Our customers make up pipe spools: butt seams between short pipes, elbows and flanges, now welded by hand while a helper turns the work.
We want a column and boom circular seam welder with a tilting chuck, so that one operator can run the seam.

1. Hold pipes of 30 to 100 mm diameter and work up to 100 kg, with its centre of mass up to 300 mm beyond the chuck's face and 200 mm off its axis. Turn it at 0.1 to 2 rpm.
2. Tilt the work under power from level to upright within 25 s.
3. Reach seams up to 300 mm beyond the level chuck's face. Hold up long pipes anywhere from 300 to 450 mm beyond it, with 1,500 N on the support.
4. Let flanges and elbows swing 500 mm from the chuck's axis.
5. Weld MIG at 400 A, 60% duty, with our torch (24 mm barrel) and 200 mm wire spools.
6. Carry 25 kg at the boom's end, torch included. The boom must swing away for crane loading.
7. Fit a floor of 4.0 x 1.8 m, welding set included, under a 2.6 m ceiling. Total mass at most 1,300 kg.
8. Run on 380 V three-phase, with 1.2 kW for the drives, and 6 bar air. Our control console stands apart and must unplug.
9. Nothing may drop or turn when power or air fails. An emergency stop belongs within reach of the torch.
10. Screen people at the rear and at one end from the arc.
11. Survive spatter and grinding dust indoors.
12. We build 40 a year, at a cost of 25,000 euros each without the console. We are a steel fabrication and machining shop. Our lathe swings 300 mm, and there is no money for moulds or casting patterns.

# The design

**Loads that set the axes**

1. **Tilt: 1,000 N m.** The work's centre of mass lies up to 642 mm from the tilt axis (610 along the chuck's axis, 200 across), which gives 630 N m. The chuck adds 52 kg x 9.81 x 0.25 m = 127 N m and its back plate 33 N m. The total is about 790 N m.
2. **Chuck: 250 N m.** The work needs 100 x 9.81 x 0.2 = 196 N m.

**One platform for torch and work**

3. **The column and positioner share a welded platform, 1,250 x 800 mm.** A column on its own floor base would need aligning at every site. The platform is anchored, as ballast would eat into the mass limit. The column stands 860 mm from the tilt axis. With the chuck upright, the carriage is still about 735 mm from its axis, enough for 500 mm of swing.
4. **The tilting box hangs between two stands.** On a single stand, box, chuck and work (about 325 kg) would put some 1,090 N m of bending on one bearing group. Between two, each bearing takes 1.6 kN of weight, or up to 1.9 kN with the work off centre; the gears add about 4 kN at the near one. The journals are 60 mm because the far one has a 40 mm bore for cables. Sealed spherical bearings take up the welded box's misalignment.
5. **The boom swivels by hand.** A driven, toothed ring would add a fourth servo, and the cost aim rules it out. A plain four-point slewing ring carries the column. A 130 mm lever clamps it: 100 N gives 13 N m and about 5.4 kN in the M12 bolt. Of this, 2.9 kN reaches the lining, which holds 2.9 x 0.4 x 0.2 m = 230 N m.
6. **The boom works 8.5 degrees round.** It runs beside the column, so an index hole at that angle brings the torch over the pipe. The boom then runs askew, and the cross slide takes back up to 49 mm each way.

**Driving each axis**

7. **Tilt: a toothed sector.** A linear actuator on the same 232 mm arm would need a 328 mm stroke, and its lever would fall to 164 mm at the ends, so 6.1 kN. The sector needs 4.3 kN at every angle, and its 30 mm thickness fits the 85 mm gap beside the box. Flank pressure on the 72 mm pinion is 475 x √(4,310 / (30 x 72) x 134 / 116) = 720 MPa, so both gears are 42CrMo4.
   - The 0.75 kW motor turns the axis at 1,400 / 300 x 18 / 116 = 0.72 rpm.
   - It could overload the teeth, so a limiter slips at 245 N m, or 1,580 N m at the axis before losses.
8. **Chuck: a 200 W servo.** It gives 0.64 N m x 5 x 60 x 84 / 18 = 890 N m before losses; half of that is enough. Top speed is 2.1 rpm. On the worm alone, unbalanced work could creep when power fails, so the motor has a 0.6 N m holding brake; the work needs 196 / 1,400 = 0.14 N m there. A 325 mm bought chuck sits on a spindle in two taper roller bearings.
9. **Lift: a Tr24 x 5 screw.** About 95 kg hangs on it, or 0.93 kN; it is sized for 2 kN, which takes 5 N m. The 100 W servo and 30:1 worm give about 5.7 N m. A chain would be faster but would rest on its brake alone. The screw's 4.2 degree lead angle locks itself, and a safety nut trails the bronze nut.
10. **Boom: rack and pinion.** Rail drag and hoses are allowed 500 N. The 30 W servo gives 0.286 x 100 / 0.02 m = 1,430 N before losses.
    - The 100 x 120 x 5 mm tube sags 0.15 mm under 25 kg at 1,193 mm overhang.
    - Each front rail block carries about (755 N + 500 N m / 0.165 m) / 2 = 1.9 kN of upright load, and about 0.6 kN of pull because the boom hangs beside its rails. Each lift block takes about 600 N m / 0.106 m / 2 = 2.8 kN. All are rated for 17.8 kN.

**Holding the pipe's far end**

11. **Screw jack below, air cylinder above.** A jack alone moves 0.25 mm per handwheel turn, so dropping the head 50 mm would take 200 turns. Air alone cannot set the height for each diameter. The 80 mm cylinder gives 3.0 kN at 6 bar. Two balls let the pipe turn, and the saddle slides 270 mm on a floor track.

**Keeping 400 A out of the bearings**

12. **Three brushes press on a copper ring.** Each takes 133 A and is rated for 140 A. Bolted pigtails carry the current, so the springs do not.

**Making 40 a year**

- Platform, stands, box, column, boom, support and fence: laser-cut S235 plate and sawn sections, welded, then painted; the fence has DC01 sheets. Rail seats are milled after welding, because welding pulls them.
- Spindle, trunnions and their bearing housings: turned, all under 300 mm. The 325 mm back plate, the 360 mm swivel housing and the 410 mm swivel disc exceed the lathe, so they are flame-cut and milled.
- Gears: hobbed. The pinions and the spindle gear are induction-hardened; the sector is cut from plate already at about 30 HRC.
- Torch slides: milled aluminium with brass blocks. Spool axle: laminate, as the wire is live.
- Bought: motors, reducers, rails, bearings, chuck, lift screw, jack, cylinder, feeder, torch, welding source, two-hand control and pedal.

**Cables and hoses**

- Six sockets, each keyed to its own plug, come out of the rear wall on one plate. A small board on a second hatch gathers the limit and home switches.
- Column cables rise through the slewing ring and take its twist over 650 mm. Loops hang to carriage and feeder. The box's cables pass through the hollow trunnion.

**Assembly and service**

1. Weld the frames; the far stand is welded to the deck.
2. Build spindle, gear and brushes into the box, then add drive, chuck, trunnions and sector.
3. Set the tilt reducer on its studs and slide the far trunnion into its bearing.
4. Slide the near stand on, then screw and dowel it from above. It comes off the same way for service, once the seal and shaft circlip are out and the bearing's retaining compound is broken loose.
5. Set the gear backlash by shifting the reducer.
6. Build up the column with boom, lower it onto the deck, and fit feeder and torch.
7. Align the track, lay the cables, test the stop circuit and weld a sample.

**Check against the brief**

1. Pipe range and speed: met by calculation. Load: met by the drives, but missed by the jaws' grip: at a friction of 0.2, 196 N m on a 30 mm pipe needs 196 / (0.2 x 0.015 m) = 65 kN in all. That leaves no margin and may crush a thin pipe, so a driver arm on the chuck must turn a split clamp round the pipe, short of the seam to miss the torch. The sizes of arm and clamp, room for them on short stubs, and the jaws' hold against 981 N x 0.3 m = 294 N m of tipping have to be worked out. On a 30 mm pipe 2 rpm is only 188 mm/min, which is slow for MIG; the buyer must say whether a lower reduction is wanted.
2. Tilt: met, 21 s for 90 degrees.
3. Reach: met, about 340 mm. At full reach the cross slide has only about 2 mm left for adjustment, and under 1 mm with the boom right back, so a longer slide has to be worked out. Support: met, 245 to 515 mm from the face; its worst ball load is 1.4 kN of 2.5 kN, but on a 30 mm pipe it acts 38 degrees off the ball unit's axis, which is to be tested. Changing from 30 to 100 mm pipe takes about 176 handwheel turns.
4. Swing: met with the chuck upright and the boom raised. With the chuck level it is only partly met: wide pieces must lie beyond the lowered torch and within about 420 mm of the chuck's face, where the parked support begins, and the support's air hoses must be tied aside. Is that enough for the buyer? If not, the torch must hang lower on a slim bar close behind it, yet still pass over the fence, and the track must grow.
5. 400 A at 60%: met on ratings if the brushes share evenly; their sharing, and ring and brush heating, to be tested. Torch and spool: met, as the holder fits the 24 mm barrel and the axle a D200 spool.
6. 25 kg at the boom: met at its tip plate; the torch slides may carry 10 kg of it. The boom swings 177 degrees each way. The full 900 mm lift takes about two minutes.
7. Floor 3.61 x 1.55 m and height 2.36 m: met with the boom in its working position; swung away, it sweeps past the floor's edges. The two-hand control has no room there at its distance, so it stands off this floor, as the console does. Whether the buyer can keep room for both is to be asked. Mass is estimated at 1,160 kg of 1,300, to be weighed; the parts still missing from the model must stay within the other 140 kg.
8. Supply: met, as the console's program runs the tilt on its own. The drives' shaft powers total 1.14 kW, so all at full load together would draw more than 1.2 kW; the tilt alone draws about 0.75 / 0.8 = 0.94 kW. Unplugging the console: met, at six sockets and two air couplings.
9. Power or air failure: met for tilt, lift, boom and chuck by brakes (the tilt puts 123 of 245 N m on its limiter and 0.41 of 8 N m on its brake), and for the support by a check valve; work that slips in the jaws is still point 1's miss. Stop button: met at welding height, on the boom's nose; it rises to 1.94 m at full lift, so a second one sits on the near stand, 0.65 m above the floor.
10. Arc screen: missed. The rear fence reaches 145 mm past the farthest level seam, as people straight behind a level pipe would see the arc if it ended at the chuck. But it is only 1.34 m high: with eyes at 1.7 m, people look over it onto the arc from up to 0.4 m behind it with the chuck level, and from up to 0.8 m or more with it upright. They can also look in past its end. At 1.8 m it would block the swinging torch, whose tip passes at 1.52 m. The end fence is as low: with the chuck upright, people look over it onto the arc from up to 3 m or more behind it. A curtain further out is needed on both sides; its place and height have to be worked out for the buyer's floor.
11. Dust and spatter: missed by the lift screw, the tilt sector, the boom's rack and the torch slides, which have no covers. The main bearings are sealed, and the rail blocks have steel scrapers, as the folds of bellows would keep the boom's blocks off their buffers; life to be tested. The screw needs bellows, but with the boom right down only 15 mm of it is left under the nuts for their folds, so a longer screw has to be worked out. The sector needs a sheet cover that clears its swing between box and stand; rack and slides need covers that leave their travel free.
12. Cost: not costed; quotes must be gathered before release. The hand swivel, plate weldments and catalogue drives serve it. No made piece needs a mould or casting pattern.

The positioner is open: gaps of 25 mm spare a finger, but a hand is not guarded. Tilt, lift, boom and support therefore move only while a two-hand control is held, and the chuck, whose work passes at 0.11 m/s at most, only while a pedal at the torch is held down. Both come loose with the machine and plug into the console, where they act on the safety relay. The two-hand control stands at least 1.5 m from all that moves, of which ISO 13855 takes off 0.25 m; a hand at 1.6 m/s crosses the rest in 0.78 s, and the drives' stopping times are to be tested against that. It guards only its user, so a way to keep others out has to be worked out. Only the console's sequence keeps the boom off a raised chuck. Safety switches on tilt, lift and boom must back it up; where they trip has to be worked out.

The model below has no driver arm, two-hand control, pedal, safety switches, means to keep others out, longer cross slide, screw bellows, covers for sector, rack and slides, or arc curtain yet; I will not release it without them, nor before the quotes are in and the buyer has answered on the swing, the speed and the room.

design.py (build123d, millimetres) builds the pieces and their assembly, and ends with product, the parts list, where each made piece names the folder of its shop programs. Its other words: bodies: what moves as one, the first standing still; joins: how the copies of a body hold; joints: a tree, each at 0 in the pose drawn; stops: copies that meet at the end of a range; couples: gears, screws, belts and cables; springs: their two ends; cables: drawn only; order: each copy with the way it comes from, and how far; show: about six seconds of the product at work; stands: false if it is held, hung or bolted down; mounted: what a wall, door or bench holds; beside: lies by the product; prop: only held or worked on; carries: the load of its use; yearly: how many are made in a year; spec: the ratings, loads, sizes and flows of such a product; drives: what moves each axis; tools: tool points with their payload; unit: two parts of one bought reducer or screw; tolerances: datums, sizes and fits that matter, by piece. Part 1 of 6:

FILE: design.py
"""Column and boom circular seam welder with a tilting three-jaw chuck, a pipe support, its welding set and arc fence.

The console is a controller in a cabinet of its own: the cables end at the sockets in the platform's rear wall.
"""
from functools import cache
from math import acos, atan2, cos, degrees, pi, radians, sin, tan

from build123d import *


# Metric threads: pitch, clearance hole, cap head, counterbore, hexagon key
PITCH = {3: 0.5, 4: 0.7, 5: 0.8, 6: 1, 8: 1.25, 10: 1.5, 12: 1.75, 16: 2}
CLEAR = {3: 3.4, 4: 4.5, 5: 5.5, 6: 6.6, 8: 9, 10: 11, 12: 13.5, 16: 17.5}
HEAD = {3: 5.5, 4: 7, 5: 8.5, 6: 10, 8: 13, 10: 16, 12: 18, 16: 24}
SPOT = {4: 8, 5: 10, 6: 11, 8: 15, 10: 18, 12: 20, 16: 25}
KEY = {3: 2.5, 4: 3, 5: 4, 6: 5, 8: 6, 10: 8, 12: 10, 16: 14}
SLIP, TIGHT = 0.06, 0.05  # off a shaft that slides in; on one that is pressed in
JOURNAL, HOUSED = 0.02, 0.03  # on a bearing's journal, m5; off its housing's bore, N7
CUT_PLAY = 0.3  # in a laser-cut register
DOWEL_SEAT, DOWEL_SLIP = 9.97, 10.03  # reamed for a 10 m6 pin
PIN_GRIP, PIN_PLAY = 0.03, 0.2  # round a small pin that keys a piece: where it is pressed in, and where it slides
BACKLASH = 0.06  # off each tooth, in modules
UP, DOWN, LEFT, RIGHT, FRONT, BACK = (0, 0, 1), (0, 0, -1), (-1, 0, 0), (1, 0, 0), (0, -1, 0), (0, 1, 0)


def polar(radius, angle):
    return radius * cos(radians(angle)), radius * sin(radians(angle))


def circle_of(diameter, count, start=0):
    return [polar(diameter / 2, start + 360 * k / count) for k in range(count)]


def grid_of(dx, dy, x=0, y=0):
    return [(x + i * dx / 2, y + j * dy / 2) for i in (-1, 1) for j in (-1, 1)]


def row_of(pitch, count, x=0, y=0):
    return [(x + (k - (count - 1) / 2) * pitch, y) for k in range(count)]


def shifted(points, x, y):
    return [(x + a, y + b) for a, b in points]


# Platform
DECK_L, DECK_W, DECK_T, DECK_Z = 1250, 800, 15, 140
PAD_L, PAD_W, PAD_T, PAD_OUT, ANCHOR_D = 90, 100, 12, 55, 18
WALL_T, WALL_H = 8, DECK_Z - DECK_T - PAD_T
WALL_Z = PAD_T + WALL_H / 2
RIB_X, RIB_WAY_Y = (368, 790), (-260, 170, 260)
SOCKET_PLATE_X, SOCKET_THREAD = 930, 25  # M25 x 1.5
SOCKETS = {name: (x, z, 55 + 50 * k) for k, (name, x, z) in enumerate([("Signal", -50, 21), ("Chuck", -50, -21), ("Lift", 0, 21), ("Tilt", 0, -21), ("Boom", 50, 21), ("Feeder", 50, -21)])}  # place and coding key's angle
WALL_GROMMET_X = (175, 1150)
DECK_GROMMETS, DECK_OPENING_D = [(560, 110), (200, -215)], 300
GROMMET_D, GROMMET_BORE, LEAD_HOLE = 50, 42, 12
HATCH_L, HATCH_W, HATCH_T, HATCH_SCREWS, EARTH_STUD = 204, 104, 6, grid_of(184, 70), (1075, -38)
STAND_BOND, BOX_BOND, COLUMN_BOND = (0, -190), (-70, 208), (-30, 1060)  # earth wires bridge the tilt and the swivel
BOARD_X, BOARD_L, BOARD_W, BOARD_T, STANDOFF_H = 640, 150, 80, 1.6, 10
BOARD_HOLES = row_of(70, 3, y=-35) + row_of(70, 3, y=35)
SENSOR_PLUGS, STOP_PLUG, STAND_STOP_PLUG, TRUNK_PLUG, PLUG_H = row_of(18, 7, y=20), (56, -20), (-40, -20), (8, -20), 7  # JST XH

# Stands
TILT_X, TILT_Z, TILT_POSE, TILT_SWING = 175, 740, 45, 45
STAND_W, STAND_T, STAND_TOP, STAND_CORNER, STAND_Y = 330, 60, 100, 37, 325
STAND_PLATE, STAND_BAR, STAND_FOOT_T, STAND_FOOT_OUT, RIM_MITRE = 10, 10, 15, 5, 22.5
STAND_DROP = TILT_Z - DECK_Z - STAND_FOOT_T
STAND_MID = STAND_Y + STAND_T / 2
STAND_FLANGE_X, STAND_FLANGE_Y, STAND_CLIPS = -105, 100, row_of(60, 2, y=-240)
STAND_SCREWS, STAND_DOWELS = row_of(75, 4, 32, 57), row_of(150, 2, 32, 57)  # in the near stand's flange
HUB_D, HUB_NOSE_D, HUB_FLANGE_D, HUB_FLANGE_T, HUB_SCREWS = 134, 100, 172, 10, circle_of(154, 6)
HUB_L, HUB_ABUTMENT_D, HUB_BORE = 46, 99, 77
TRUNNION_BEARING, TRUNNION_SEAL, TRUNNION_JOURNAL = (60, 110, 34), (58, 80, 8), 59.97  # BS2-2212-2RS, on a journal that slides in
BORE_CLIP, SHAFT_CLIP, CLIP_SLOT_PLAY = (114, 4), (57, 2), 0.15  # DIN 472 110 x 4 and DIN 471 60 x 2: groove and thickness
TRUNNION_FLANGE_D, TRUNNION_FLANGE_T, TRUNNION_NECK_D, TRUNNION_SPIGOT_D, TRUNNION_BORE = 130, 15, 72, 70, 40
TRUNNION_PCD, TRUNNION_PLAY = 102, 3  # the far journal finds its own place in its bearing, whatever the welded box's width

# Tilt gearing
TILT_MODULE, SECTOR_TEETH, PINION_TEETH, SECTOR_T, SECTOR_CUT = 4, 116, 18, 30, 33
TILT_PINION_X, TILT_PINION_Z, PINION_T = TILT_X + 190, TILT_Z - 189, 34
TILT_SHAFT, CHUCK_SHAFT, BOOM_SHAFT, LIFT_SHAFT = (35, 10, 3), (22, 6, 2.5), (12, 4, 1.5), (14, 5, 2)  # DIN 6885: shaft, key, key proud
REDUCER_Y, REDUCER_T, REDUCER_H, REDUCER_FOOT_T, REDUCER_SHOULDER = -200, 120, 320, 20, 53
REDUCER_HEAD_D, REDUCER_WORM, REDUCER_INPUT, REDUCER_COVER = 144, -80, (80, -145), (80, -170)  # the box stays 25 or more off the head, so that it spares a finger
REDUCER_SCREWS, REDUCER_STUD = grid_of(200, 152), (130, 36)  # DIN 939 studs in the deck: length above it, and thread
GUARD_D, GUARD_BORE, GUARD_Z, GUARD_FLAT, GUARD_SCREW_Z, GUARD_SCREW_WAYS = 96, 86, (30, 94), 31, 38, (LEFT, FRONT)
PEDESTAL_L, PEDESTAL_W, PEDESTAL_WALL, PEDESTAL_T, REDUCER_HOLE = 250, 184, 8, 15, 15
PEDESTAL_Y, PEDESTAL_TOP = REDUCER_Y + REDUCER_T / 2, TILT_PINION_Z - REDUCER_H
PEDESTAL_H = PEDESTAL_TOP - DECK_Z - 2 * PEDESTAL_T
POST_D, POST_H, POST_FLOOR, BUFFER_D = 24, 25, 12, 32
TILT_POST_D, TILT_POST_H, TILT_SPIGOT_D, TILT_SPIGOT_L, TILT_BUFFER_D = 36, 32, 24, 28, 44  # 11 kN when the torque limiter slips
SWITCH_L, SWITCH_W, SWITCH_T, SWITCH_PITCH, SWITCH_FLOOR, SWITCH_SET = 40, 26, 12, 20, 6, 3  # slots set the trip point 3 each way
FLAT_SWITCH, FLAT_SWITCH_FLOOR = (32, 20, 8), 4
DOG_R, TILT_STOP, FLAG_R, FLAG_ANGLE, FLAG_LEAD = 140, 63, 182, -45, 6  # the switches trip 0.6 degrees past the range, the buffers are met at 1.6
TILT_STOPS = [polar(DOG_R, -TILT_POSE + s * TILT_STOP) for s in (-1, 1)]
TILT_SWITCHES = [Rot(0, 0, s * (TILT_SWING + FLAG_LEAD) + FLAG_ANGLE - TILT_POSE) * Pos(FLAG_R, 0) * Rot(0, 0, -90 * s) for s in (-1, 1)]

# Tilting box: heights along the chuck's axis, from the tilt axis
BOX_L, BOX_W, BOX_H = 420, 480, 170
BOX_TOP_T, BOX_WALL, BOX_FLOOR_T = 20, 15, 12
BOX_CEILING, BOX_FLOOR = BOX_H / 2 - BOX_TOP_T, BOX_FLOOR_T - BOX_H / 2
SIDE_SCREWS, END_SCREWS = row_of(110, 4), row_of(240, 2)
FLOOR_SCREWS = [(x, s * (BOX_W - BOX_WALL) / 2) for x, _ in SIDE_SCREWS for s in (-1, 1)] + [(s * (BOX_L - BOX_WALL) / 2, y) for y, _ in END_SCREWS for s in (-1, 1)]
HOUSING_D, HOUSING_TOP = 220, 157
HOUSING_END, HOUSING_FLANGE_T, HOUSING_SCREWS = -5, 15, circle_of(245, 8, 22.5)
SPINDLE_BEARING, CUP_W, SPINDLE_SEAL = (110, 170, 38), 29, (140, 180, 15)  # 32022
LOWER_SEAT, UPPER_SEAT = 50, 100
SPINDLE_BORE, SPINDLE_NOSE, SPINDLE_SPIGOT_D, SPINDLE_END, SPINDLE_THREAD = 80, 160, 95, -70, 105
CHUCK_MODULE, WHEEL_TEETH, WHEEL_Z, WHEEL_T, WHEEL_SEAT = 3, 84, -38, 30, (106, 16, 4)
WHEEL_KEY_Z, WHEEL_KEY_L, WHEEL_KEY_H, WHEEL_FLOOR, SPINDLE_NUT = -13, 40, 10, 23, (SPINDLE_THREAD, 140, 18)
CHUCK_PINION_X = -CHUCK_MODULE * (WHEEL_TEETH + PINION_TEETH) / 2
RING_BORE, RING_D, RING_T, RING_PCD, HOME_ANGLE = 148, 236, 8, 164, 120
RING_SCREWS = circle_of(RING_PCD, 6, HOME_ANGLE)
BRUSHES, BRUSH_D, BRUSH_L, HOLDER_THREAD = [polar(100, a) for a in (-35, 0, 35)], 25, 40, 32
BRUSH_SPRING = dict(wire=1.4, outer=20, active_coils=6, free_length=42, fitted_length=28)
INSULATOR_T, BUS_T, LUG_AT, FLOOR_GROMMET, FLOOR_CLIP = 12, 10, (140, 0), (0, 170), (175, 170)
INSULATOR_SCREWS = [(x, s * y) for x, y in ((65, 96), (146, 60)) for s in (-1, 1)]
BUS_SCREWS, BUS_FLOOR, HOLDER_HEAD = [(122, -35), (122, 35)], 4, 14
PIGTAIL_D, PIGTAIL_HOLE, PIGTAIL_WAYS, PIGTAIL_LUG_R, PIGTAIL_LUG = 7, 15, (0, 40, 0), 28, (14, 2.5, 9.5, 25)  # 25 mm2 braid; its lug's palm, thickness, barrel and length
PIGTAIL_SCREWS = [shifted([polar(PIGTAIL_LUG_R, angle)], *brush)[0] for brush, angle in zip(BRUSHES, PIGTAIL_WAYS)]
FACEPLATE_T, FACEPLATE_SCREWS, FACEPLATE_FLOOR = 30, circle_of(118, 8), 18
CHUCK_D, CHUCK_FACE, CHUCK_BORE, REGISTER_D, REGISTER_H, CHUCK_SCREWS = 325, 310, 100, 272, 5, circle_of(296, 3, 60)  # K11-325 short-cylinder mount
CHUCK_BACK = SPINDLE_NOSE + FACEPLATE_T
JAW_W, JAW_L, JAW_STEP, JAW_SUNK = 36, 135, 18, 32
PIPE_D, PIPE_WALL, PIPE_SEAM, PIPE_BEND, PIPE_R, PIPE_LEG, PIPE_TURN = 89, 4, 390, 612, 120, 325, 51
GRIP, UNLOAD = (30, 100), 200

# Servo worm gearmotors: case, centre distance, wheel, worm, necks (diameter, length), motor (square, length)
CHUCK_GEAR = dict(half=48, front=76, back=48, thick=88, centre=50, wheel=80, worm=19, hub=36, necks=[(80, 10), (72, 12), (62, 38)], motor=(60, 110), screws=grid_of(44, 146, y=-14))
CHUCK_FLANGE_T, MESH_SET, PINION_WAY_D = 8, 2, 66  # slots in the reducer's flange set the backlash from outside, 2 each way
LIFT_GEAR = dict(half=52, front=60, back=45, thick=76, centre=32, wheel=48, worm=15, hub=30, necks=[(58, 24)], motor=(50, 62), screws=circle_of(66, 4, 45))

# Swivel and column
COLUMN_X, COLUMN_Y, COLUMN_W, COLUMN_WALL, COLUMN_R, COLUMN_TOP = 1035, 75, 200, 8, 16, 2221
FOOT_L, FOOT_W, FOOT_T = 430, 370, 25
FOOT_SCREWS, FOOT_FLOOR = grid_of(390, 330), 12
FOOT_Z, CABLE_WAY_D, FOOT_SKIM, KEY_WAY_D = DECK_Z + FOOT_T, 110, 1, 20  # the slewing ring's seat is milled flat
SLEW_Z = FOOT_Z - FOOT_SKIM
SLEW_BORE, SLEW_D, SLEW_H, SLEW_RACE, SLEW_STEP, SLEW_SEAT = 160, 295, 34, 228, 4, 2
SLEW_INNER_SCREWS, SLEW_OUTER_SCREWS = circle_of(190, 12), circle_of(268, 12, 15)
DISC_SCREWS, COLUMN_SCREWS = SLEW_INNER_SCREWS[::3], SLEW_INNER_SCREWS[1::3] + SLEW_INNER_SCREWS[2::3]
GREASE_WAY_D = 20
PLATE_FLOOR, SLEW_FLOOR = 14, 18  # metal under the screws' heads
SHELL_D, SHELL_H, SHELL_PCD, SHELL_BORE, SLEW_REGISTER = 360, 30, 328, SLEW_D + 0.1, SLEW_RACE + 0.1
DISC_D, DISC_T, DISC_Z = 410, 25, SLEW_Z + SLEW_H - SLEW_SEAT
COLUMN_Z = DISC_Z + DISC_T
INDEX_ANGLE, INDEX_D, INDEX_LIFT, INDEX_BODY_H, INDEX_GRIP_H = -18, 16, 14, 60, 90
INDEX_AT = polar(SHELL_PCD / 2, INDEX_ANGLE)
INDEX_SPRING = dict(wire=1.3, outer=15, active_coils=10, free_length=62, fitted_length=45)
INDEX_ROOF, INDEX_HOLE, INDEX_STEM, INDEX_THREAD = INDEX_BODY_H - 8, INDEX_D + 0.1, 10, 24
WELD_SWIVEL, CLAMP_OPEN = -8.5, 120  # indexed here, the cross slide brings the torch over the chuck's axis all along the boom's stroke
SHELL_SCREWS = circle_of(SHELL_PCD, 4, 20)
CLAMP_R, CLAMP_ANGLE, CLAMP_POST_D, SHOE_T, SHOE_RELIEF, LEVER_L, LEVER_W, LEVER_H, LEVER_EYE_D = 217, 210, 36, 10, 0.5, 130, 26, 16, 34
CLAMP_POST_X, SHOE_TOE, SHOE_HEEL, HEEL_PIN_X, HEEL_PIN_D, LINING_T = 8, (-26, -12), (15, 28), 20, 6, 2  # outward from the bolt
CLAMP_POST_SCREWS, BOLT_HEAD, LEVER_GRUB_Z = [(0, -10), (0, 10)], (18, 7.5), 4  # ISO 4017 M12
CLAMP_AT, LEVER_SOCKET = polar(CLAMP_R, CLAMP_ANGLE), BOLT_HEAD[0] + PIN_PLAY
CLAMP_POST = Rot(0, 0, CLAMP_ANGLE) * Pos(CLAMP_R + CLAMP_POST_X, 0)
CLAMP_POST_H = COLUMN_Z + LINING_T - FOOT_Z
SWIVEL_STOP_R, SWIVEL_STOP_ANGLE, SWIVEL_SWING = 192, 25, 177
FACE_Y = COLUMN_Y - COLUMN_W / 2
LID_T, CAP_SCREWS = 20, grid_of(80, 70, y=-25)
CAP_W, CAP_FRONT, CAP_BACK, CAP_T, CAP_CORNER = 130, -208, 30, 25, 12
OUTLET_Y, OUTLET_Z, LID_GLAND, COLUMN_CLIP = 40, (1150, 1220), (-30, 55), (-30, 1140)
OUTLETS = [(OUTLET_Y, z) for z in OUTLET_Z]

# Size 20 profile rails and their blocks
RAIL_W, RAIL_H, RAIL_PITCH, RAIL_FLOOR = 20, 17.5, 60, 9
BLOCK_L, BLOCK_W, BLOCK_H, BLOCK_PITCH = 82.5, 44, 30, (36, 32)  # over the steel scrapers

# Lift
LIFT_RAIL_L, LIFT_RAIL_Z, LIFT_RAIL_X, SEAT_W, SEAT_T = 1220, 1435, 62.5, 25, 10  # the lift blocks' screws pass the boom block's scrapers by 1
LIFT_RANGE = (-485, 415)
SCREW_Y, SCREW_D, SCREW_LEAD = -126, 24, 5
SCREW_END = 1045
SCREW_BEARING, SCREW_SEAT, SCREW_WAY_D, SCREW_NUT, SCREW_SHIM = (17, 40, 17.5), 7.4, 34, (17, 28, 5), (17, 24, 1)  # 3203 and its M17 x 1 lock nut, inside the Tr24 x 5's root
SPACER_H, SPACER_D, SPACER_FLANGE_D, SPACER_FLANGE_T = 37, 50, 86, 6
SPACER_SCREWS = circle_of(66, 4)
BOOM_Z = 1528
CARRIAGE_X, CARRIAGE_Z, CARRIAGE_T = (-100, 208), (-90, 96), 20  # from the column's axis and the boom's
CARRIAGE_Y = FACE_Y - SEAT_T - BLOCK_H
LIFT_BLOCKS = [(s * LIFT_RAIL_X, z) for s in (-1, 1) for z in (-48, 58)]
LIFT_BLOCK_SCREWS = [p for b in LIFT_BLOCKS for p in grid_of(*BLOCK_PITCH[::-1], *b)]
NUT_BLOCK_W, NUT_BLOCK_H, NUT_BLOCK_Z, NUT_BLOCK_HALF, NUT_D, NUT_FLANGE_T = 68, 40, 50, 23, 36, 10
NUT_SINK = CARRIAGE_Y - (COLUMN_Y + SCREW_Y - NUT_BLOCK_HALF)
NUT_SCREWS, NUT_BLOCK_SCREWS = row_of(50, 2, y=8), grid_of(50, 22, y=NUT_BLOCK_H / 2)
LIFT_BLOCK_FLOOR, BOOM_BLOCK_FLOOR, DOG_FLOOR = 11, 5, 8
LIFT_DOG, DOG_W, DOG_L, DOG_Y = (130, -74), 30, 90, -64
CLIP_AT, CLIP_D, CLIP_REACH = (195, -76), 16, 18
LIFT_SWITCH_Z = [BOOM_Z + LIFT_DOG[1] + end for end in LIFT_RANGE]  # they trip 15 before the buffers, and the drive creeps from there
LEAD_HOLES = [(0, z) for z in LIFT_SWITCH_Z]
LIFT_STOP_Z = [BOOM_Z + LIFT_DOG[1] + end + s * (DOG_W + BUFFER_D) / 2 for end, s in zip(LIFT_RANGE, (-1, 1))]

# Boom
BOOM_W, BOOM_H, BOOM_WALL, BOOM_R = 100, 120, 5, 12
BOOM_TIP, BOOM_JOINT, BOOM_REAR, BOOM_SLOPE, TIP_PLATE_T = 242, 647, 1310, 26, 10
BOOM_RANGE = (-400, 250)
STOP_BUTTON_X, STOP_BUTTON_SCREWS, STOP_LEAD, TAIL_LEAD_X = 300, [(-20, -27), (20, 27)], (0, 135), 1440  # on the back of the nose, by the torch's knobs
STAND_STOP = (-90, -90)  # a second button on the near stand, for when the boom is up; its gland points down
STAND_LEAD = (STAND_STOP[0] - STOP_LEAD[0], STAND_STOP[1] - STOP_LEAD[1])  # clear of the sector's swing
HOSE_CLIP_X = (700, 540)
BOOM_SEAT_T, BOOM_SEAT_W, BOOM_SEAT_X, BOOM_SEAT_CORNER = 10, 96, (710, 1675), 60
BOOM_RAIL_Y = CARRIAGE_Y - CARRIAGE_T - BLOCK_H
BOOM_Y = BOOM_RAIL_Y - BOOM_SEAT_T - BOOM_W / 2
BOOM_RAIL_Z, BOOM_BLOCK_X, BOOM_RAIL_L = (-36, 9), (0, 165), 895
BOOM_BLOCKS = [(x, z) for z in BOOM_RAIL_Z for x in BOOM_BLOCK_X]
BOOM_BLOCK_SCREWS = [p for b in BOOM_BLOCKS for p in grid_of(*BLOCK_PITCH, *b)]
BOOM_STOP_X = [COLUMN_X + x - end + s * (BLOCK_L + BUFFER_D) / 2 for x, end, s in zip(BOOM_BLOCK_X, BOOM_RANGE[::-1], (-1, 1))]
BOOM_RAIL_X = sum(BOOM_STOP_X) / 2
RACK_MODULE, RACK_PINION_TEETH, RACK_L, RACK_W, RACK_H, RACK_X, RACK_Z, RACK_SCREWS = 2, 20, 750, 15, 20, 1234, 40, row_of(730, 2)
RACK_GAPS, RACK_PINION_T, RACK_PINION_Z = 113, 16, 36
BOOM_MOTOR_X, BOOM_MOTOR_W, BOOM_GEAR_H, BOOM_MOTOR_H, BOOM_MOTOR_SCREWS = 141, 40, 30, 50, grid_of(30, 30)
BOOM_MOTOR_Y = BOOM_RAIL_Y + RACK_H - RACK_MODULE + RACK_MODULE * RACK_PINION_TEETH / 2
MOUNT_Z, MOUNT_T, MOUNT_SCREW_X = 58, 8, (98.5, 110)
MOUNT_TOE_X, MOUNT_TOE_W, MOUNT_TOE_PLAY = 30, 8, 0.2  # a toe reaches past the notch and hooks over the carriage's front, so that the pinion stays in mesh
BOOM_SWITCHES = [(RACK_X - COLUMN_X + s * (RACK_L / 2 + 8) + end, RACK_Z + 8) for s, end in zip((-1, 1), BOOM_RANGE[::-1])]  # 2 off the rack, whose ends leave them 8 before the buffers
PINION_COVER_Z, PINION_COVER_T, PINION_COVER_SCREWS = 22, 18, row_of(64, 2, y=36)

# Feeder shelf: x down the slope, z off it
SHELF_X, SHELF_Y, SHELF_T = (-38, 325), (-60, 49), 10
FEEDER_SCREWS, FEED_ROLL, FEEDER_BACK, WIRE_Z = [(-22, 4), (-22, 34), (150, -22), (150, 30)], (24, 72), 136, 92
SPOOL_AT, SPOOL_COVER_D, SPOOL_BRACKET_Y, SPOOL_BRACKET_T = (252, 132), 215, 18, 10
COVER_SPLIT, COVER_H = 30, 80
SPOOL_D, SPOOL_W, SPOOL_HUB_D, SPOOL_SHOULDER, COVER_T, KEEPER_T = 200, 55, 50, 5, 2, 5  # ISO 544 D200 spool
SPOOL_BRAKE_T, SPOOL_FLANGE_D, AXLE_FOOT_D, BRACKET_CLIPS = 2, 64, 30, [(-60, -42), (-40, -42)]  # the clips' screws lie above the rails' seat
AXLE_L, KEEPER_Z, KEEPER_HUB_D, KEEPER_HUB_L, KEEPER_FLOOR, KEEPER_TRAVEL = 55, SPOOL_SHOULDER + SPOOL_W + SPOOL_BRAKE_T, 34, 14, 4, 4
KEEPER_PIN, KEEPER_PIN_D, KEEPER_PIN_SUNK, KEEPER_SCREW = (21, 0), 4, 9, (6, 30, 24, 5)  # DIN 653
SPOOL_SPRING = dict(wire=1.4, outer=16, active_coils=3, free_length=24, fitted_length=14)  # 42 N, which brakes with 1 N m
SPOOL_MID = COVER_T + SPOOL_SHOULDER + SPOOL_W / 2
WIRE_Y = SPOOL_BRACKET_Y - SPOOL_MID  # inlet, rolls and outlet lie in the spool's middle plane
WIRE_LEAVES, WIRE_WINDOW, WIRE_WINDOW_D = 242, 206, 28  # degrees round the spool

# Torch head
SLIDE_L, SLIDE_W, SLIDE_T, SLIDE_AXIS, SLIDE_H, SLIDE_TRAVEL = 140, 64, 8, 20, 32, 100
SLIDE_ROD_D, SLIDE_SEAT_D, SLIDE_GUIDE_D, SLIDE_ROD_Y, SLIDE_THREAD, SLIDE_JOURNAL, SLIDE_FLAT = 10, 9.97, 10.05, 21, 10, 7, 2.5
SLIDE_MOUNT, SLIDE_END_SCREWS = grid_of(22, 22), row_of(44, 2, y=SLIDE_T / 2)
SLIDE_GIBS, LOCK_SCREW, LOCK_OPEN = row_of(26, 2), (5, 12, 20, 4, 7.5), 180  # two nylon-tipped screws take up a block's play, and a thumb screw locks it
KNOB_X, KNOB_D, KNOB_H, KNOB_GRUB = 82, 30, 26, 5
UPRIGHT_SLIDE_Z, CROSS_SLIDE_Z = 1522, 1500
DROP_TOP_W, DROP_END_W, DROP_T, DROP_UP, DROP_DOWN = 66, 44, 10, 35, 190
DROP_X = BOOM_TIP - TIP_PLATE_T - 2 * SLIDE_H
ARM_Z, ARM_D, ARM_ROUND, ARM_L, ARM_SCREW_AT = 1331, 36, 77, 128, (92, 116)
TORCH_X, TORCH_D, TORCH_UP, TORCH_DOWN = -50, 24, 104, 200
HOLDER_H, HOLDER_T, HOLDER_L, HOLDER_EAR_X, HOLDER_EAR_W, HOLDER_SLIT, HOLDER_SLOT_X, HOLDER_SLOT_L = 28, 12, 128, -27, 20, 2, 82, 80

# Pipe support
SUPPORT_X, TRACK_X, TRACK_Y, TRACK_W, TRACK_H, SLEEPER_T = -400, (-900, -290), 170, 60, 120, 10
TRACK_WALL = 8  # channels, open toward each other
TRACK_Z, TRACK_DECK_L, SLEEPER_W, TIE_T = SLEEPER_T + TRACK_H, 160, 80, 10
SUPPORT_PLATE, SADDLE_L, GUIDE_W = 15, 180, 20
GUIDE_LIP, GUIDE_CLEAR = 12, 0.4  # each guide hooks under its channel's flange
GUIDE_Y, LUG_Y = TRACK_Y - (TRACK_W + GUIDE_W) / 2 - GUIDE_CLEAR, -TRACK_Y - (TRACK_W + GUIDE_W) / 2 - 2
GAUGE_PLAY, FLANGE_PLAY = 2.5, 1  # the clamp draws the near guide home; the far one stands back for the welded track's gauge, and both lips for the rolled flange
FAR_GUIDE_Y = GUIDE_Y - GAUGE_PLAY
GUIDE_SCREWS, LUG_SCREWS, LUG_H, LUG_DROP, KNOB_STUD = row_of(140, 2), row_of(36, 2), 40, 25, 30
SADDLE_SCREWS = [*shifted(GUIDE_SCREWS, 0, -GUIDE_Y), *shifted(GUIDE_SCREWS, 0, FAR_GUIDE_Y), *shifted(LUG_SCREWS, 0, LUG_Y)]
SADDLE_RANGE = (TRACK_X[0] + TRACK_DECK_L + SADDLE_L / 2 - SUPPORT_X, TRACK_X[1] - SADDLE_L / 2 - SUPPORT_X)
FRAME_W, FRAME_L, FRAME_TOP, FRAME_SCREWS = 80, 250, 393, grid_of(64, 288)
FRAME_Z = TRACK_Z + 2 * SUPPORT_PLATE
CHANNEL = (FRAME_W, 45, 6)
GUIDE_POST_Y, GUIDE_POST_D, GUIDE_POST_L, GUIDE_PLAY, SLEEVE_D, SLEEVE_H, SLEEVE_SEAT = 91, 25, 350, 0.2, 40, 104, 34  # right down, the posts end 25 or more over the base, so that they spare a finger
SLEEVE_FLANGE_D, SLEEVE_FLANGE_T = 50, 5
JACK_SCREWS, JACK_WORM, JACK_TOP, JACK_TUBE_D = grid_of(50, 70), (34, -38), 433, 30
JACK_RANGE = (-35, 65)  # a 100 mm pipe lies on the chuck's axis at -33, a 30 mm one at 11
CYLINDER_W, CYLINDER_H, CYLINDER_STROKE, CYLINDER_SCREWS, ADAPTER_T, PORT_Z = 95.5, 104, 50, grid_of(72, 72), 15, (8.2, 95.8)  # ISO 21287, bore 80
PORT_THREAD, FITTING_L, PILOT_AT, ADAPTER_FLOOR = (9.73, 0.907), 40, 22, 5  # G1/8
AIR_INLETS = row_of(40, 2, 90)
HEAD_Z, COLLAR_H, COLLAR_FLOOR = 627, 20, 6  # right down, the head stays 25 off cylinder and sleeves, so that it spares a finger
VEE_L, VEE_T, VEE_H, VEE_ANGLE, BALL_Y = 220, 55, 63, 20, 33
VEE_SCREW_Y, VEE_PLATE_SCREWS = 85, [(0, -118), (0, 118)]
VEE_FLANKS = [Plane((s * BALL_Y, VEE_H - (VEE_L / 2 - BALL_Y) * tan(radians(VEE_ANGLE)), 0), UP, (*polar(1, 90 + s * VEE_ANGLE), 0)) for s in (-1, 1)]

# Welding set and fence
SOURCE_AT, SOURCE_W, SOURCE_L, SOURCE_Z, SOURCE_TOP, CASTOR_D = (1580, -20), 402, 640, 110, 812, 104
CASTORS = grid_of(290, 520, y=SOURCE_L / 2)
SOURCE_STUDS = [(560, 220), (600, 160)]
BOTTLE_AT, BOTTLE_D = (2150, 58), 254
VALVE_Z, VALVE_WAY, VALVE_THREAD, VALVE_STUB, REGULATOR_AT = 1150, (*polar(1, 57), 0), (21.8, 1.814), 42, 92  # DIN 477 No. 6, W21.8 x 1/14
FENCE_X, FENCE_Y, FENCE_H, FENCE_TUBE, FENCE_SHEET = (-620, 2490), (-700, 634), 1340, (80, 60, 2, 4), 1.5
FENCE_FOOT_L, FENCE_FOOT_T, FENCE_ANCHORS, FENCE_CAP_T = 220, 15, [(0, 65), (0, 160)], 3
FENCE_SPANS = [b - a - 2 * FENCE_TUBE[0] for a, b in (FENCE_X, FENCE_Y)]


# Features

def face(x, y, z, out=UP, along=None):
    """A work plane that looks along out."""
    return Plane((x, y, z), along or (BACK if out in (LEFT, RIGHT) else RIGHT), out)


def level(z, out=UP):
    return face(0, 0, z, out)


def under(points):
    """The same pattern, seen from below."""
    return [(x, -y) for x, y in points]


def block(x0, x1, y0, y1, z0, z1, mode=Mode.ADD):
    with Locations((x0, y0, z0)):
        Box(x1 - x0, y1 - y0, z1 - z0, align=Align.MIN, mode=mode)


def slab(length, width, z0, z1, mode=Mode.ADD):
    block(-length / 2, length / 2, -width / 2, width / 2, z0, z1, mode)


def prism(corners, z0, z1, plane=Plane.XY, radius=0, mode=Mode.ADD):
    with BuildSketch(plane.offset(z0)) as outline:
        Polygon(*corners, align=None)
        if radius:
            fillet(outline.vertices(), radius)
    extrude(outline.sketch, z1 - z0, dir=plane.z_dir, mode=mode)


def oblong(x0, x1, y0, y1):
    return [(x0, y0), (x1, y0), (x1, y1), (x0, y1)]


def centred(length, width):
    return oblong(-length / 2, length / 2, -width / 2, width / 2)


def octagon(width, corner):
    a, b = width / 2, width / 2 - corner
    return [(a, -b), (a, b), (b, a), (-b, a), (-a, b), (-a, -b), (-b, -a), (b, -a)]


def boss(d, z0, z1, points=((0, 0),), plane=Plane.XY, mode=Mode.ADD):
    with Locations(plane.offset(z0)), Locations(*points):
        Cylinder(d / 2, z1 - z0, align=(Align.CENTER, Align.CENTER, Align.MIN), mode=mode)


def holes(plane, points, d, depth):
    boss(d, -depth, 0, points, plane, Mode.SUBTRACT)


def slots(plane, points, d, play, depth):
    """Holes drawn out along x, by play each way."""
    with BuildSketch(plane) as outline, Locations(*points):
        SlotOverall(d + 2 * play, d)
    extrude(outline.sketch, -depth, mode=Mode.SUBTRACT)


def hexagon(across, start=0):
    return circle_of(across / cos(radians(30)), 6, start)


def bore(d, z0, z1):
    boss(d, z0, z1, mode=Mode.SUBTRACT)


def tapped(plane, points, m, depth):
    """Blind threads, with the core drilled two pitches deeper."""
    core, drilled = m - PITCH[m], depth + 2 * PITCH[m]
    holes(plane, points, m, depth)
    holes(plane, points, core, drilled)
    with Locations(plane.offset(-drilled)), Locations(*points):
        Cone(0, core / 2, 0.3 * core, align=(Align.CENTER, Align.CENTER, Align.MAX), mode=Mode.SUBTRACT)


def counterbored(plane, points, m, depth, floor):
    holes(plane, points, CLEAR[m], depth)
    holes(plane, points, SPOT[m], depth - floor)


def countersunk(plane, points, m, depth):
    with Locations(plane), Locations(*points):
        Cone(m / 2, 1.12 * m, 0.62 * m, align=(Align.CENTER, Align.CENTER, Align.MAX), mode=Mode.SUBTRACT)
    holes(plane, points, CLEAR[m], depth)


def turned(start, outside, inside=(), edge=0.5, plane=Plane.XY, mode=Mode.ADD):
    """A body of revolution from steps (diameter, where it ends). Outer corners get a lead-in, except beside a relief groove."""
    def stairs(steps):
        ends = [start] + [z for _, z in steps]
        return [(d / 2, z) for k, (d, _) in enumerate(steps) for z in ends[k:k + 2]]
    grooves = [z for a, b, c in zip(outside, outside[1:], outside[2:]) if b[0] < min(a[0], c[0]) for z in (a[1], b[1])]
    hollow = stairs(inside or [(0, outside[-1][1])])
    ring = [Vector(p) for p in stairs(outside) + hollow[::-1]]
    corners = []
    for before, here, after in zip(ring[-1:] + ring, ring, ring[1:] + ring[:1]):
        a, b = here - before, after - here
        size = min(edge, 0.45 * a.length, 0.45 * b.length)
        sharp = size < 0.15 or here.X == 0 or here.Y in grooves or a.cross(b).Z <= 0
        corners += [here] if sharp else [here - a.normalized() * size, here + b.normalized() * size]
    spun([(p.X, p.Y) for p in corners], plane, mode)


def spun(corners, plane=Plane.XY, mode=Mode.ADD):
    with BuildSketch(Plane(plane.origin, plane.x_dir, -plane.y_dir)) as section:
        Polygon(*corners, align=None)
    revolve(section.sketch, Axis(plane.origin, plane.z_dir), mode=mode)


def box_tube(width, height, wall, radius, z0, z1, plane=Plane.XY):
    with BuildSketch(plane.offset(z0)) as section:
        RectangleRounded(width, height, radius)
        RectangleRounded(width - 2 * wall, height - 2 * wall, radius - wall, mode=Mode.SUBTRACT)
    extrude(section.sketch, z1 - z0)


def spur_teeth(module, teeth, z0, z1):
    """A 20 degree involute wheel, with a tooth on +x."""
    pitch = module * teeth / 2
    base, root, tip = pitch * cos(radians(20)), pitch - 1.25 * module, pitch + module
    involute = lambda r: tan(acos(min(base / r, 1))) - acos(min(base / r, 1))
    half = lambda r: degrees((pi / 2 - BACKLASH) / teeth + involute(pitch) - involute(r))
    foot = root + module / 2  # where the hob's fillet begins
    low = max(base, foot)
    heel = [half(low) + degrees(f * module / root) for f in (0.14, 0.37)]
    radii = [low + (tip - low) * f for f in (0, 0.15, 0.4, 0.7, 1)]
    with BuildSketch(Plane.XY.offset(z0)) as outline:
        with BuildLine() as tooth:
            for side in (-1, 1):
                Spline(*[polar(r, side * half(r)) for r in radii])
                if foot < low:
                    Line(polar(foot, side * half(low)), polar(low, side * half(low)))
                ThreePointArc(polar(foot, side * half(low)), polar(root + 0.14 * module, side * heel[0]), polar(root, side * heel[1]))
            CenterArc((0, 0), tip, -half(tip), 2 * half(tip))
            CenterArc((0, 0), root, heel[1], 360 / teeth - 2 * heel[1])
            add([e.rotate(Axis.Z, 360 * k / teeth) for e in tooth.edges() for k in range(1, teeth)])
        make_face()
    extrude(outline.sketch, z1 - z0, dir=UP)


def keyed_bore(shaft, z0, z1):
    d, width, proud = shaft
    bore(d, z0, z1)
    block(0, d / 2 + proud + 0.3, -width / 2, width / 2, z0, z1, Mode.SUBTRACT)


def keyed_end(shaft, z0, z1):
    d, width, proud = shaft
    turned(z0 - 1, [(d, z1)])
    block(0, d / 2 + proud, -width / 2, width / 2, z0 + 2, z1 - 2)


# Platform

def make_deck_plate():
    """The opening under the column lets a key at the slewing ring's screws."""
    with BuildPart() as deck:
        block(0, DECK_L, -DECK_W / 2, DECK_W / 2, 0, DECK_T)
        top = level(DECK_T)
        holes(top, shifted(STAND_SCREWS, TILT_X, -STAND_MID) + shifted(REDUCER_SCREWS, TILT_PINION_X, PEDESTAL_Y) + shifted(FOOT_SCREWS, COLUMN_X, COLUMN_Y), 12, DECK_T)
        holes(top, shifted(STAND_DOWELS, TILT_X, -STAND_MID), DOWEL_SEAT, DECK_T)
        holes(top, [(COLUMN_X, COLUMN_Y)], DECK_OPENING_D, DECK_T)
        holes(top, DECK_GROMMETS, GROMMET_D, DECK_T)
    return deck.part


def make_front_wall():
    with BuildPart() as wall:
        block(0, DECK_L, -WALL_H / 2, WALL_H / 2, 0, WALL_T)
    return wall.part


def make_rear_wall():
    """Its two windows are the hand holes of the bays behind them."""
    with BuildPart() as wall:
        block(0, DECK_L, -WALL_H / 2, WALL_H / 2, 0, WALL_T)
        holes(level(WALL_T), [(x, 0) for x in WALL_GROMMET_X], GROMMET_D, WALL_T)
        for x in (BOARD_X, SOCKET_PLATE_X):
            prism(shifted(centred(BOARD_L + 10, BOARD_W + 8), x, 0), 0, WALL_T, radius=4, mode=Mode.SUBTRACT)
            holes(level(WALL_T), shifted(HATCH_SCREWS, x, 0), 6, WALL_T)
        holes(level(WALL_T), [EARTH_STUD], 6, WALL_T)
    return wall.part


def make_end_wall():
    with BuildPart() as wall:
        slab(DECK_W - 2 * WALL_T, WALL_H, 0, WALL_T)
    return wall.part


def make_deck_rib():
    with BuildPart() as rib:
        slab(DECK_W - 2 * WALL_T, WALL_H, 0, WALL_T)
        holes(level(WALL_T), [(y, 0) for y in RIB_WAY_Y], GROMMET_D, WALL_T)
    return rib.part


def make_anchor_pad():
    with BuildPart() as pad:
        prism(oblong(PAD_OUT - PAD_L, PAD_OUT, -PAD_W / 2, PAD_W / 2), 0, PAD_T, radius=3)
        holes(level(PAD_T), [(PAD_OUT / 2, 0)], ANCHOR_D, PAD_T)
    return pad.part


def hatch_plate():
    prism(centred(HATCH_L, HATCH_W), 0, HATCH_T, radius=4)
    holes(level(HATCH_T), HATCH_SCREWS, CLEAR[6], HATCH_T)


def make_board_hatch():
    """It carries the junction board out through the rear wall."""
    with BuildPart() as hatch:
        hatch_plate()
        holes(level(HATCH_T), BOARD_HOLES, 3, HATCH_T)
    return hatch.part


def make_socket_plate():
    """It comes out with its sockets, which are wired in the open."""
    with BuildPart() as hatch:
        hatch_plate()
        holes(level(HATCH_T), [(x, z) for x, z, _ in SOCKETS.values()], SOCKET_THREAD, HATCH_T)
    return hatch.part


def make_junction_board():
    with BuildPart() as board:
        slab(BOARD_L, BOARD_W, 0, BOARD_T)
        holes(level(BOARD_T), BOARD_HOLES, 3.2, BOARD_T)
    return board.part


# Stands

def stand_side(opening):
    half, shoulder = STAND_W / 2, STAND_TOP - STAND_CORNER
    prism([(-half, -STAND_DROP), (half, -STAND_DROP), (half, shoulder), (half - STAND_CORNER, STAND_TOP), (STAND_CORNER - half, STAND_TOP), (-half, shoulder)], 0, STAND_PLATE)
    bore(opening + CUT_PLAY, 0, STAND_PLATE)


def make_stand_outer_plate():
    with BuildPart() as plate:
        stand_side(HUB_NOSE_D)
        holes(level(STAND_PLATE), shifted(STOP_BUTTON_SCREWS, *STAND_STOP), 4, STAND_PLATE)
        holes(level(STAND_PLATE), [STAND_LEAD], LEAD_HOLE, STAND_PLATE)
    return plate.part


def make_stand_rear_plate():
    with BuildPart() as plate:
        stand_side(HUB_NOSE_D)
        holes(level(STAND_PLATE), STAND_CLIPS + [STAND_BOND], 6, STAND_PLATE)
    return plate.part


def make_stand_inner_plate():
    with BuildPart() as plate:
        stand_side(HUB_D)
        holes(level(STAND_PLATE), HUB_SCREWS, 8, STAND_PLATE)
    return plate.part


def make_stand_switch_plate():
    with BuildPart() as plate:
        stand_side(HUB_D)
        holes(level(STAND_PLATE), HUB_SCREWS, 8, STAND_PLATE)
        holes(level(STAND_PLATE), TILT_STOPS, TILT_SPIGOT_D + CUT_PLAY, STAND_PLATE)
        holes(level(STAND_PLATE), [STAND_LEAD], LEAD_HOLE, STAND_PLATE)
        for place in TILT_SWITCHES:
            holes(Plane(place).offset(STAND_PLATE), row_of(SWITCH_PITCH, 2), 4, STAND_PLATE)
    return plate.part


def rim_bar(length, mitres):
    """Flat bar between a stand's plates; its outer face lies on y = 0."""
    a, b = (STAND_BAR * tan(radians(m)) for m in mitres)
    prism([(0, 0), (a, -STAND_BAR), (length - b, -STAND_BAR), (length, 0)], STAND_PLATE - STAND_T / 2, STAND_T / 2 - STAND_PLATE)


def make_stand_edge_bar():
    with BuildPart() as bar:
        rim_bar(STAND_DROP + STAND_TOP - STAND_CORNER, (0, RIM_MITRE))
    return bar.part


def make_stand_corner_bar():
    with BuildPart() as bar:
        rim_bar(STAND_CORNER / cos(radians(45)), (RIM_MITRE, RIM_MITRE))
    return bar.part


def make_stand_top_bar():
    with BuildPart() as bar:
        rim_bar(STAND_W - 2 * STAND_CORNER, (RIM_MITRE, RIM_MITRE))
    return bar.part


def make_stand_foot():
    """The far stand's, which is welded to the deck."""
    with BuildPart() as foot:
        slab(STAND_W + 2 * STAND_FOOT_OUT, STAND_T + 2 * STAND_FOOT_OUT, 0, STAND_FOOT_T)
    return foot.part


def make_flanged_stand_foot():
    """The near stand's: it slides onto its trunnion, and is screwed and dowelled from above."""
    x, y = STAND_W / 2 + STAND_FOOT_OUT, STAND_T / 2 + STAND_FOOT_OUT
    with BuildPart() as foot:
        prism([(-x, -y), (x, -y), (x, STAND_FLANGE_Y), (STAND_FLANGE_X, STAND_FLANGE_Y), (STAND_FLANGE_X, y), (-x, y)], 0, STAND_FOOT_T, radius=3)
        holes(level(STAND_FOOT_T), STAND_SCREWS, CLEAR[12], STAND_FOOT_T)
        holes(level(STAND_FOOT_T), STAND_DOWELS, DOWEL_SLIP, STAND_FOOT_T)
    return foot.part


def make_trunnion_housing():
    """The bearing's outer ring lies between a shoulder and a circlip."""
    _, outside, width = TRUNNION_BEARING
    with BuildPart() as housing:
        turned(-HUB_FLANGE_T, [(HUB_FLANGE_D, 0), (HUB_D, HUB_L), (HUB_NOSE_D, STAND_T)],
               [(outside - HOUSED, width), (HUB_ABUTMENT_D, width + 5), (HUB_BORE, STAND_T - TRUNNION_SEAL[2]), (TRUNNION_SEAL[1], STAND_T)], edge=1)
        bore(BORE_CLIP[0], -BORE_CLIP[1] - CLIP_SLOT_PLAY, 0)
        holes(level(0), HUB_SCREWS, CLEAR[8], HUB_FLANGE_T)
    return housing.part


def trunnion(hollow, located):
    """The located one holds its bearing's inner ring between its neck and a circlip."""
    neck, end = STAND_Y - BOX_W / 2, STAND_Y + STAND_T - BOX_W / 2
    ring = neck + TRUNNION_BEARING[2]
    groove = [(TRUNNION_JOURNAL, ring), (SHAFT_CLIP[0], ring + SHAFT_CLIP[1] + CLIP_SLOT_PLAY)] if located else []
    turned(-12, [(TRUNNION_SPIGOT_D - SLIP, 0), (TRUNNION_FLANGE_D, TRUNNION_FLANGE_T), (TRUNNION_NECK_D - SLIP, neck if located else neck - TRUNNION_PLAY),
                 *groove, (TRUNNION_JOURNAL, ring + 8), (TRUNNION_SEAL[0], end)], [(hollow, end)], edge=1)
    holes(level(TRUNNION_FLANGE_T), circle_of(TRUNNION_PCD, 6), CLEAR[12], TRUNNION_FLANGE_T)


def make_drive_trunnion():
    with BuildPart() as pin:
        trunnion(0, True)
    return pin.part


def make_hollow_trunnion():
    with BuildPart() as pin:
        trunnion(TRUNNION_BORE, False)
    return pin.part


def make_stop_post():
    with BuildPart() as post:
        turned(0, [(POST_D, POST_H)])
        counterbored(level(POST_H), [(0, 0)], 8, POST_H, POST_FLOOR)
    return post.part


def make_tilt_stop():
    """Its spigot is welded behind the stand's plate."""
    with BuildPart() as post:
        turned(-STAND_PLATE - 6, [(TILT_SPIGOT_D, 0), (TILT_POST_D, TILT_POST_H)], edge=1)
    return post.part


def make_tilt_dog():
    """Pressed into the sector."""
    with BuildPart() as dog:
        turned(-TILT_SPIGOT_L, [(TILT_SPIGOT_D + TIGHT, 0), (TILT_POST_D, TILT_POST_H)], edge=1)
    return dog.part


# Tilt drive

def sector_blank(radius, z0, z1, mode=Mode.ADD):
    """A fan that ends in the middle of a tooth gap on each side, on a round hub."""
    span, hub, root = SECTOR_CUT * 180 / SECTOR_TEETH, TRUNNION_FLANGE_D / 2 + 3, TILT_MODULE * (SECTOR_TEETH / 2 - 4)
    with BuildSketch(Plane.XY.offset(z0)) as fan:
        with BuildLine():
            CenterArc((0, 0), radius, -span, 2 * span)
            CenterArc((0, 0), hub, 122, 116)
            for side in (-1, 1):
                Polyline(polar(radius, side * span), polar(root, side * span), polar(hub, side * 122))
        make_face()
    extrude(fan.sketch, z1 - z0, dir=UP, mode=mode)


def make_sector_blank():
    """The sector before its teeth are cut."""
    with BuildPart() as blank:
        sector_blank(TILT_MODULE * (SECTOR_TEETH / 2 + 1), 0, SECTOR_T)
    return blank.part


def make_tilt_sector():
    with BuildPart() as sector:
        spur_teeth(TILT_MODULE, SECTOR_TEETH, 0, SECTOR_T)
        sector_blank(TILT_MODULE * SECTOR_TEETH, -1, SECTOR_T + 1, Mode.INTERSECT)
        bore(TRUNNION_NECK_D, 0, SECTOR_T)
        holes(level(SECTOR_T), circle_of(TRUNNION_PCD, 6), CLEAR[12], SECTOR_T)
        holes(level(SECTOR_T), [(DOG_R, 0)], TILT_SPIGOT_D, SECTOR_T)
        tapped(level(SECTOR_T), [polar(FLAG_R, FLAG_ANGLE)], 8, 12)
    return sector.part


def make_tilt_pinion():
    with BuildPart() as pinion:
        spur_teeth(TILT_MODULE, PINION_TEETH, 0, PINION_T)
        keyed_bore(TILT_SHAFT, 0, PINION_T)
    return pinion.part


def make_tilt_pinion_guard():
    """A cup on the reducer's neck; the sector passes 3 off its open side."""
    mouth, end = GUARD_Z
    with BuildPart() as guard:
        turned(mouth, [(GUARD_D, end)], [(GUARD_BORE, end - 4), (48, end)])
        block(GUARD_FLAT, GUARD_D, -GUARD_D, GUARD_D, mouth, end - 6, Mode.SUBTRACT)
        for x, y, _ in GUARD_SCREW_WAYS:
            holes(face(x * GUARD_D / 2, y * GUARD_D / 2, GUARD_SCREW_Z, (x, y, 0)), [(0, 0)], 5, 8)
    return guard.part


def make_pedestal_foot():
    with BuildPart() as foot:
        slab(PEDESTAL_L + 12, PEDESTAL_W + 12, 0, PEDESTAL_T)
        holes(level(PEDESTAL_T), REDUCER_SCREWS, REDUCER_HOLE, PEDESTAL_T)
    return foot.part


def make_pedestal_cheek():
    with BuildPart() as cheek:
        slab(PEDESTAL_L, PEDESTAL_H, 0, PEDESTAL_WALL)
    return cheek.part


def make_pedestal_end():
    with BuildPart() as end:
        slab(PEDESTAL_W - 2 * PEDESTAL_WALL, PEDESTAL_H, 0, PEDESTAL_WALL)
    return end.part


def make_pedestal_top():
    with BuildPart() as top:
        slab(PEDESTAL_L, PEDESTAL_W, 0, PEDESTAL_T)
        holes(level(PEDESTAL_T), REDUCER_SCREWS, REDUCER_HOLE, PEDESTAL_T)
    return top.part


# Tilting box and spindle

def make_box_top():
    with BuildPart() as top:
        slab(BOX_L, BOX_W, 0, BOX_TOP_T)
        bore(HOUSING_D + CUT_PLAY, 0, BOX_TOP_T)
        tapped(level(0, DOWN), HOUSING_SCREWS, 10, 12.5)
    return top.part


def make_box_side():
    with BuildPart() as side:
        block(-BOX_L / 2, BOX_L / 2, BOX_FLOOR, BOX_CEILING, 0, BOX_WALL)
        bore(TRUNNION_SPIGOT_D, 0, BOX_WALL)
        holes(level(BOX_WALL), circle_of(TRUNNION_PCD, 6, 30), 12, BOX_WALL)
        tapped(face(0, BOX_FLOOR, BOX_WALL / 2, FRONT), SIDE_SCREWS, 6, 10)
    return side.part


def make_box_end():
    with BuildPart() as end:
        block(BOX_WALL - BOX_W / 2, BOX_W / 2 - BOX_WALL, BOX_FLOOR, BOX_CEILING, 0, BOX_WALL)
        tapped(face(0, BOX_FLOOR, BOX_WALL / 2, FRONT), END_SCREWS, 6, 10)
    return end.part

def make_box_floor():
    with BuildPart() as floor:
        slab(BOX_L, BOX_W, 0, BOX_FLOOR_T)
        top = level(BOX_FLOOR_T)
        bore(SPINDLE_BORE + 4, 0, BOX_FLOOR_T)
        holes(top, [(CHUCK_PINION_X, 0)], PINION_WAY_D, BOX_FLOOR_T)
        holes(top, shifted(under(CHUCK_GEAR["screws"]), CHUCK_PINION_X, 0), 8, BOX_FLOOR_T)
        holes(top, BRUSHES, HOLDER_THREAD + 6, BOX_FLOOR_T)
        holes(top, INSULATOR_SCREWS, 8, BOX_FLOOR_T)
        holes(top, [FLOOR_GROMMET], GROMMET_D, BOX_FLOOR_T)
        holes(top, [FLOOR_CLIP, BOX_BOND], 6, BOX_FLOOR_T)
        holes(top, RING_SCREWS[:1], 12, BOX_FLOOR_T)  # M12 x 1 for the home switch
        countersunk(level(0, DOWN), FLOOR_SCREWS, 6, BOX_FLOOR_T)
    return floor.part


def make_spindle_housing():
    seat, (_, seal_d, seal_t) = SPINDLE_BEARING[1] - HOUSED, SPINDLE_SEAL
    with BuildPart() as housing:
        turned(HOUSING_END, [(200, BOX_CEILING - HOUSING_FLANGE_T), (270, BOX_CEILING), (HOUSING_D, HOUSING_TOP)],
               [(seal_d, HOUSING_END + seal_t), (seat, LOWER_SEAT), (156, UPPER_SEAT), (seat, HOUSING_TOP - seal_t), (seal_d, HOUSING_TOP)], edge=1)
        holes(level(BOX_CEILING), HOUSING_SCREWS, CLEAR[10], HOUSING_FLANGE_T)
    return housing.part
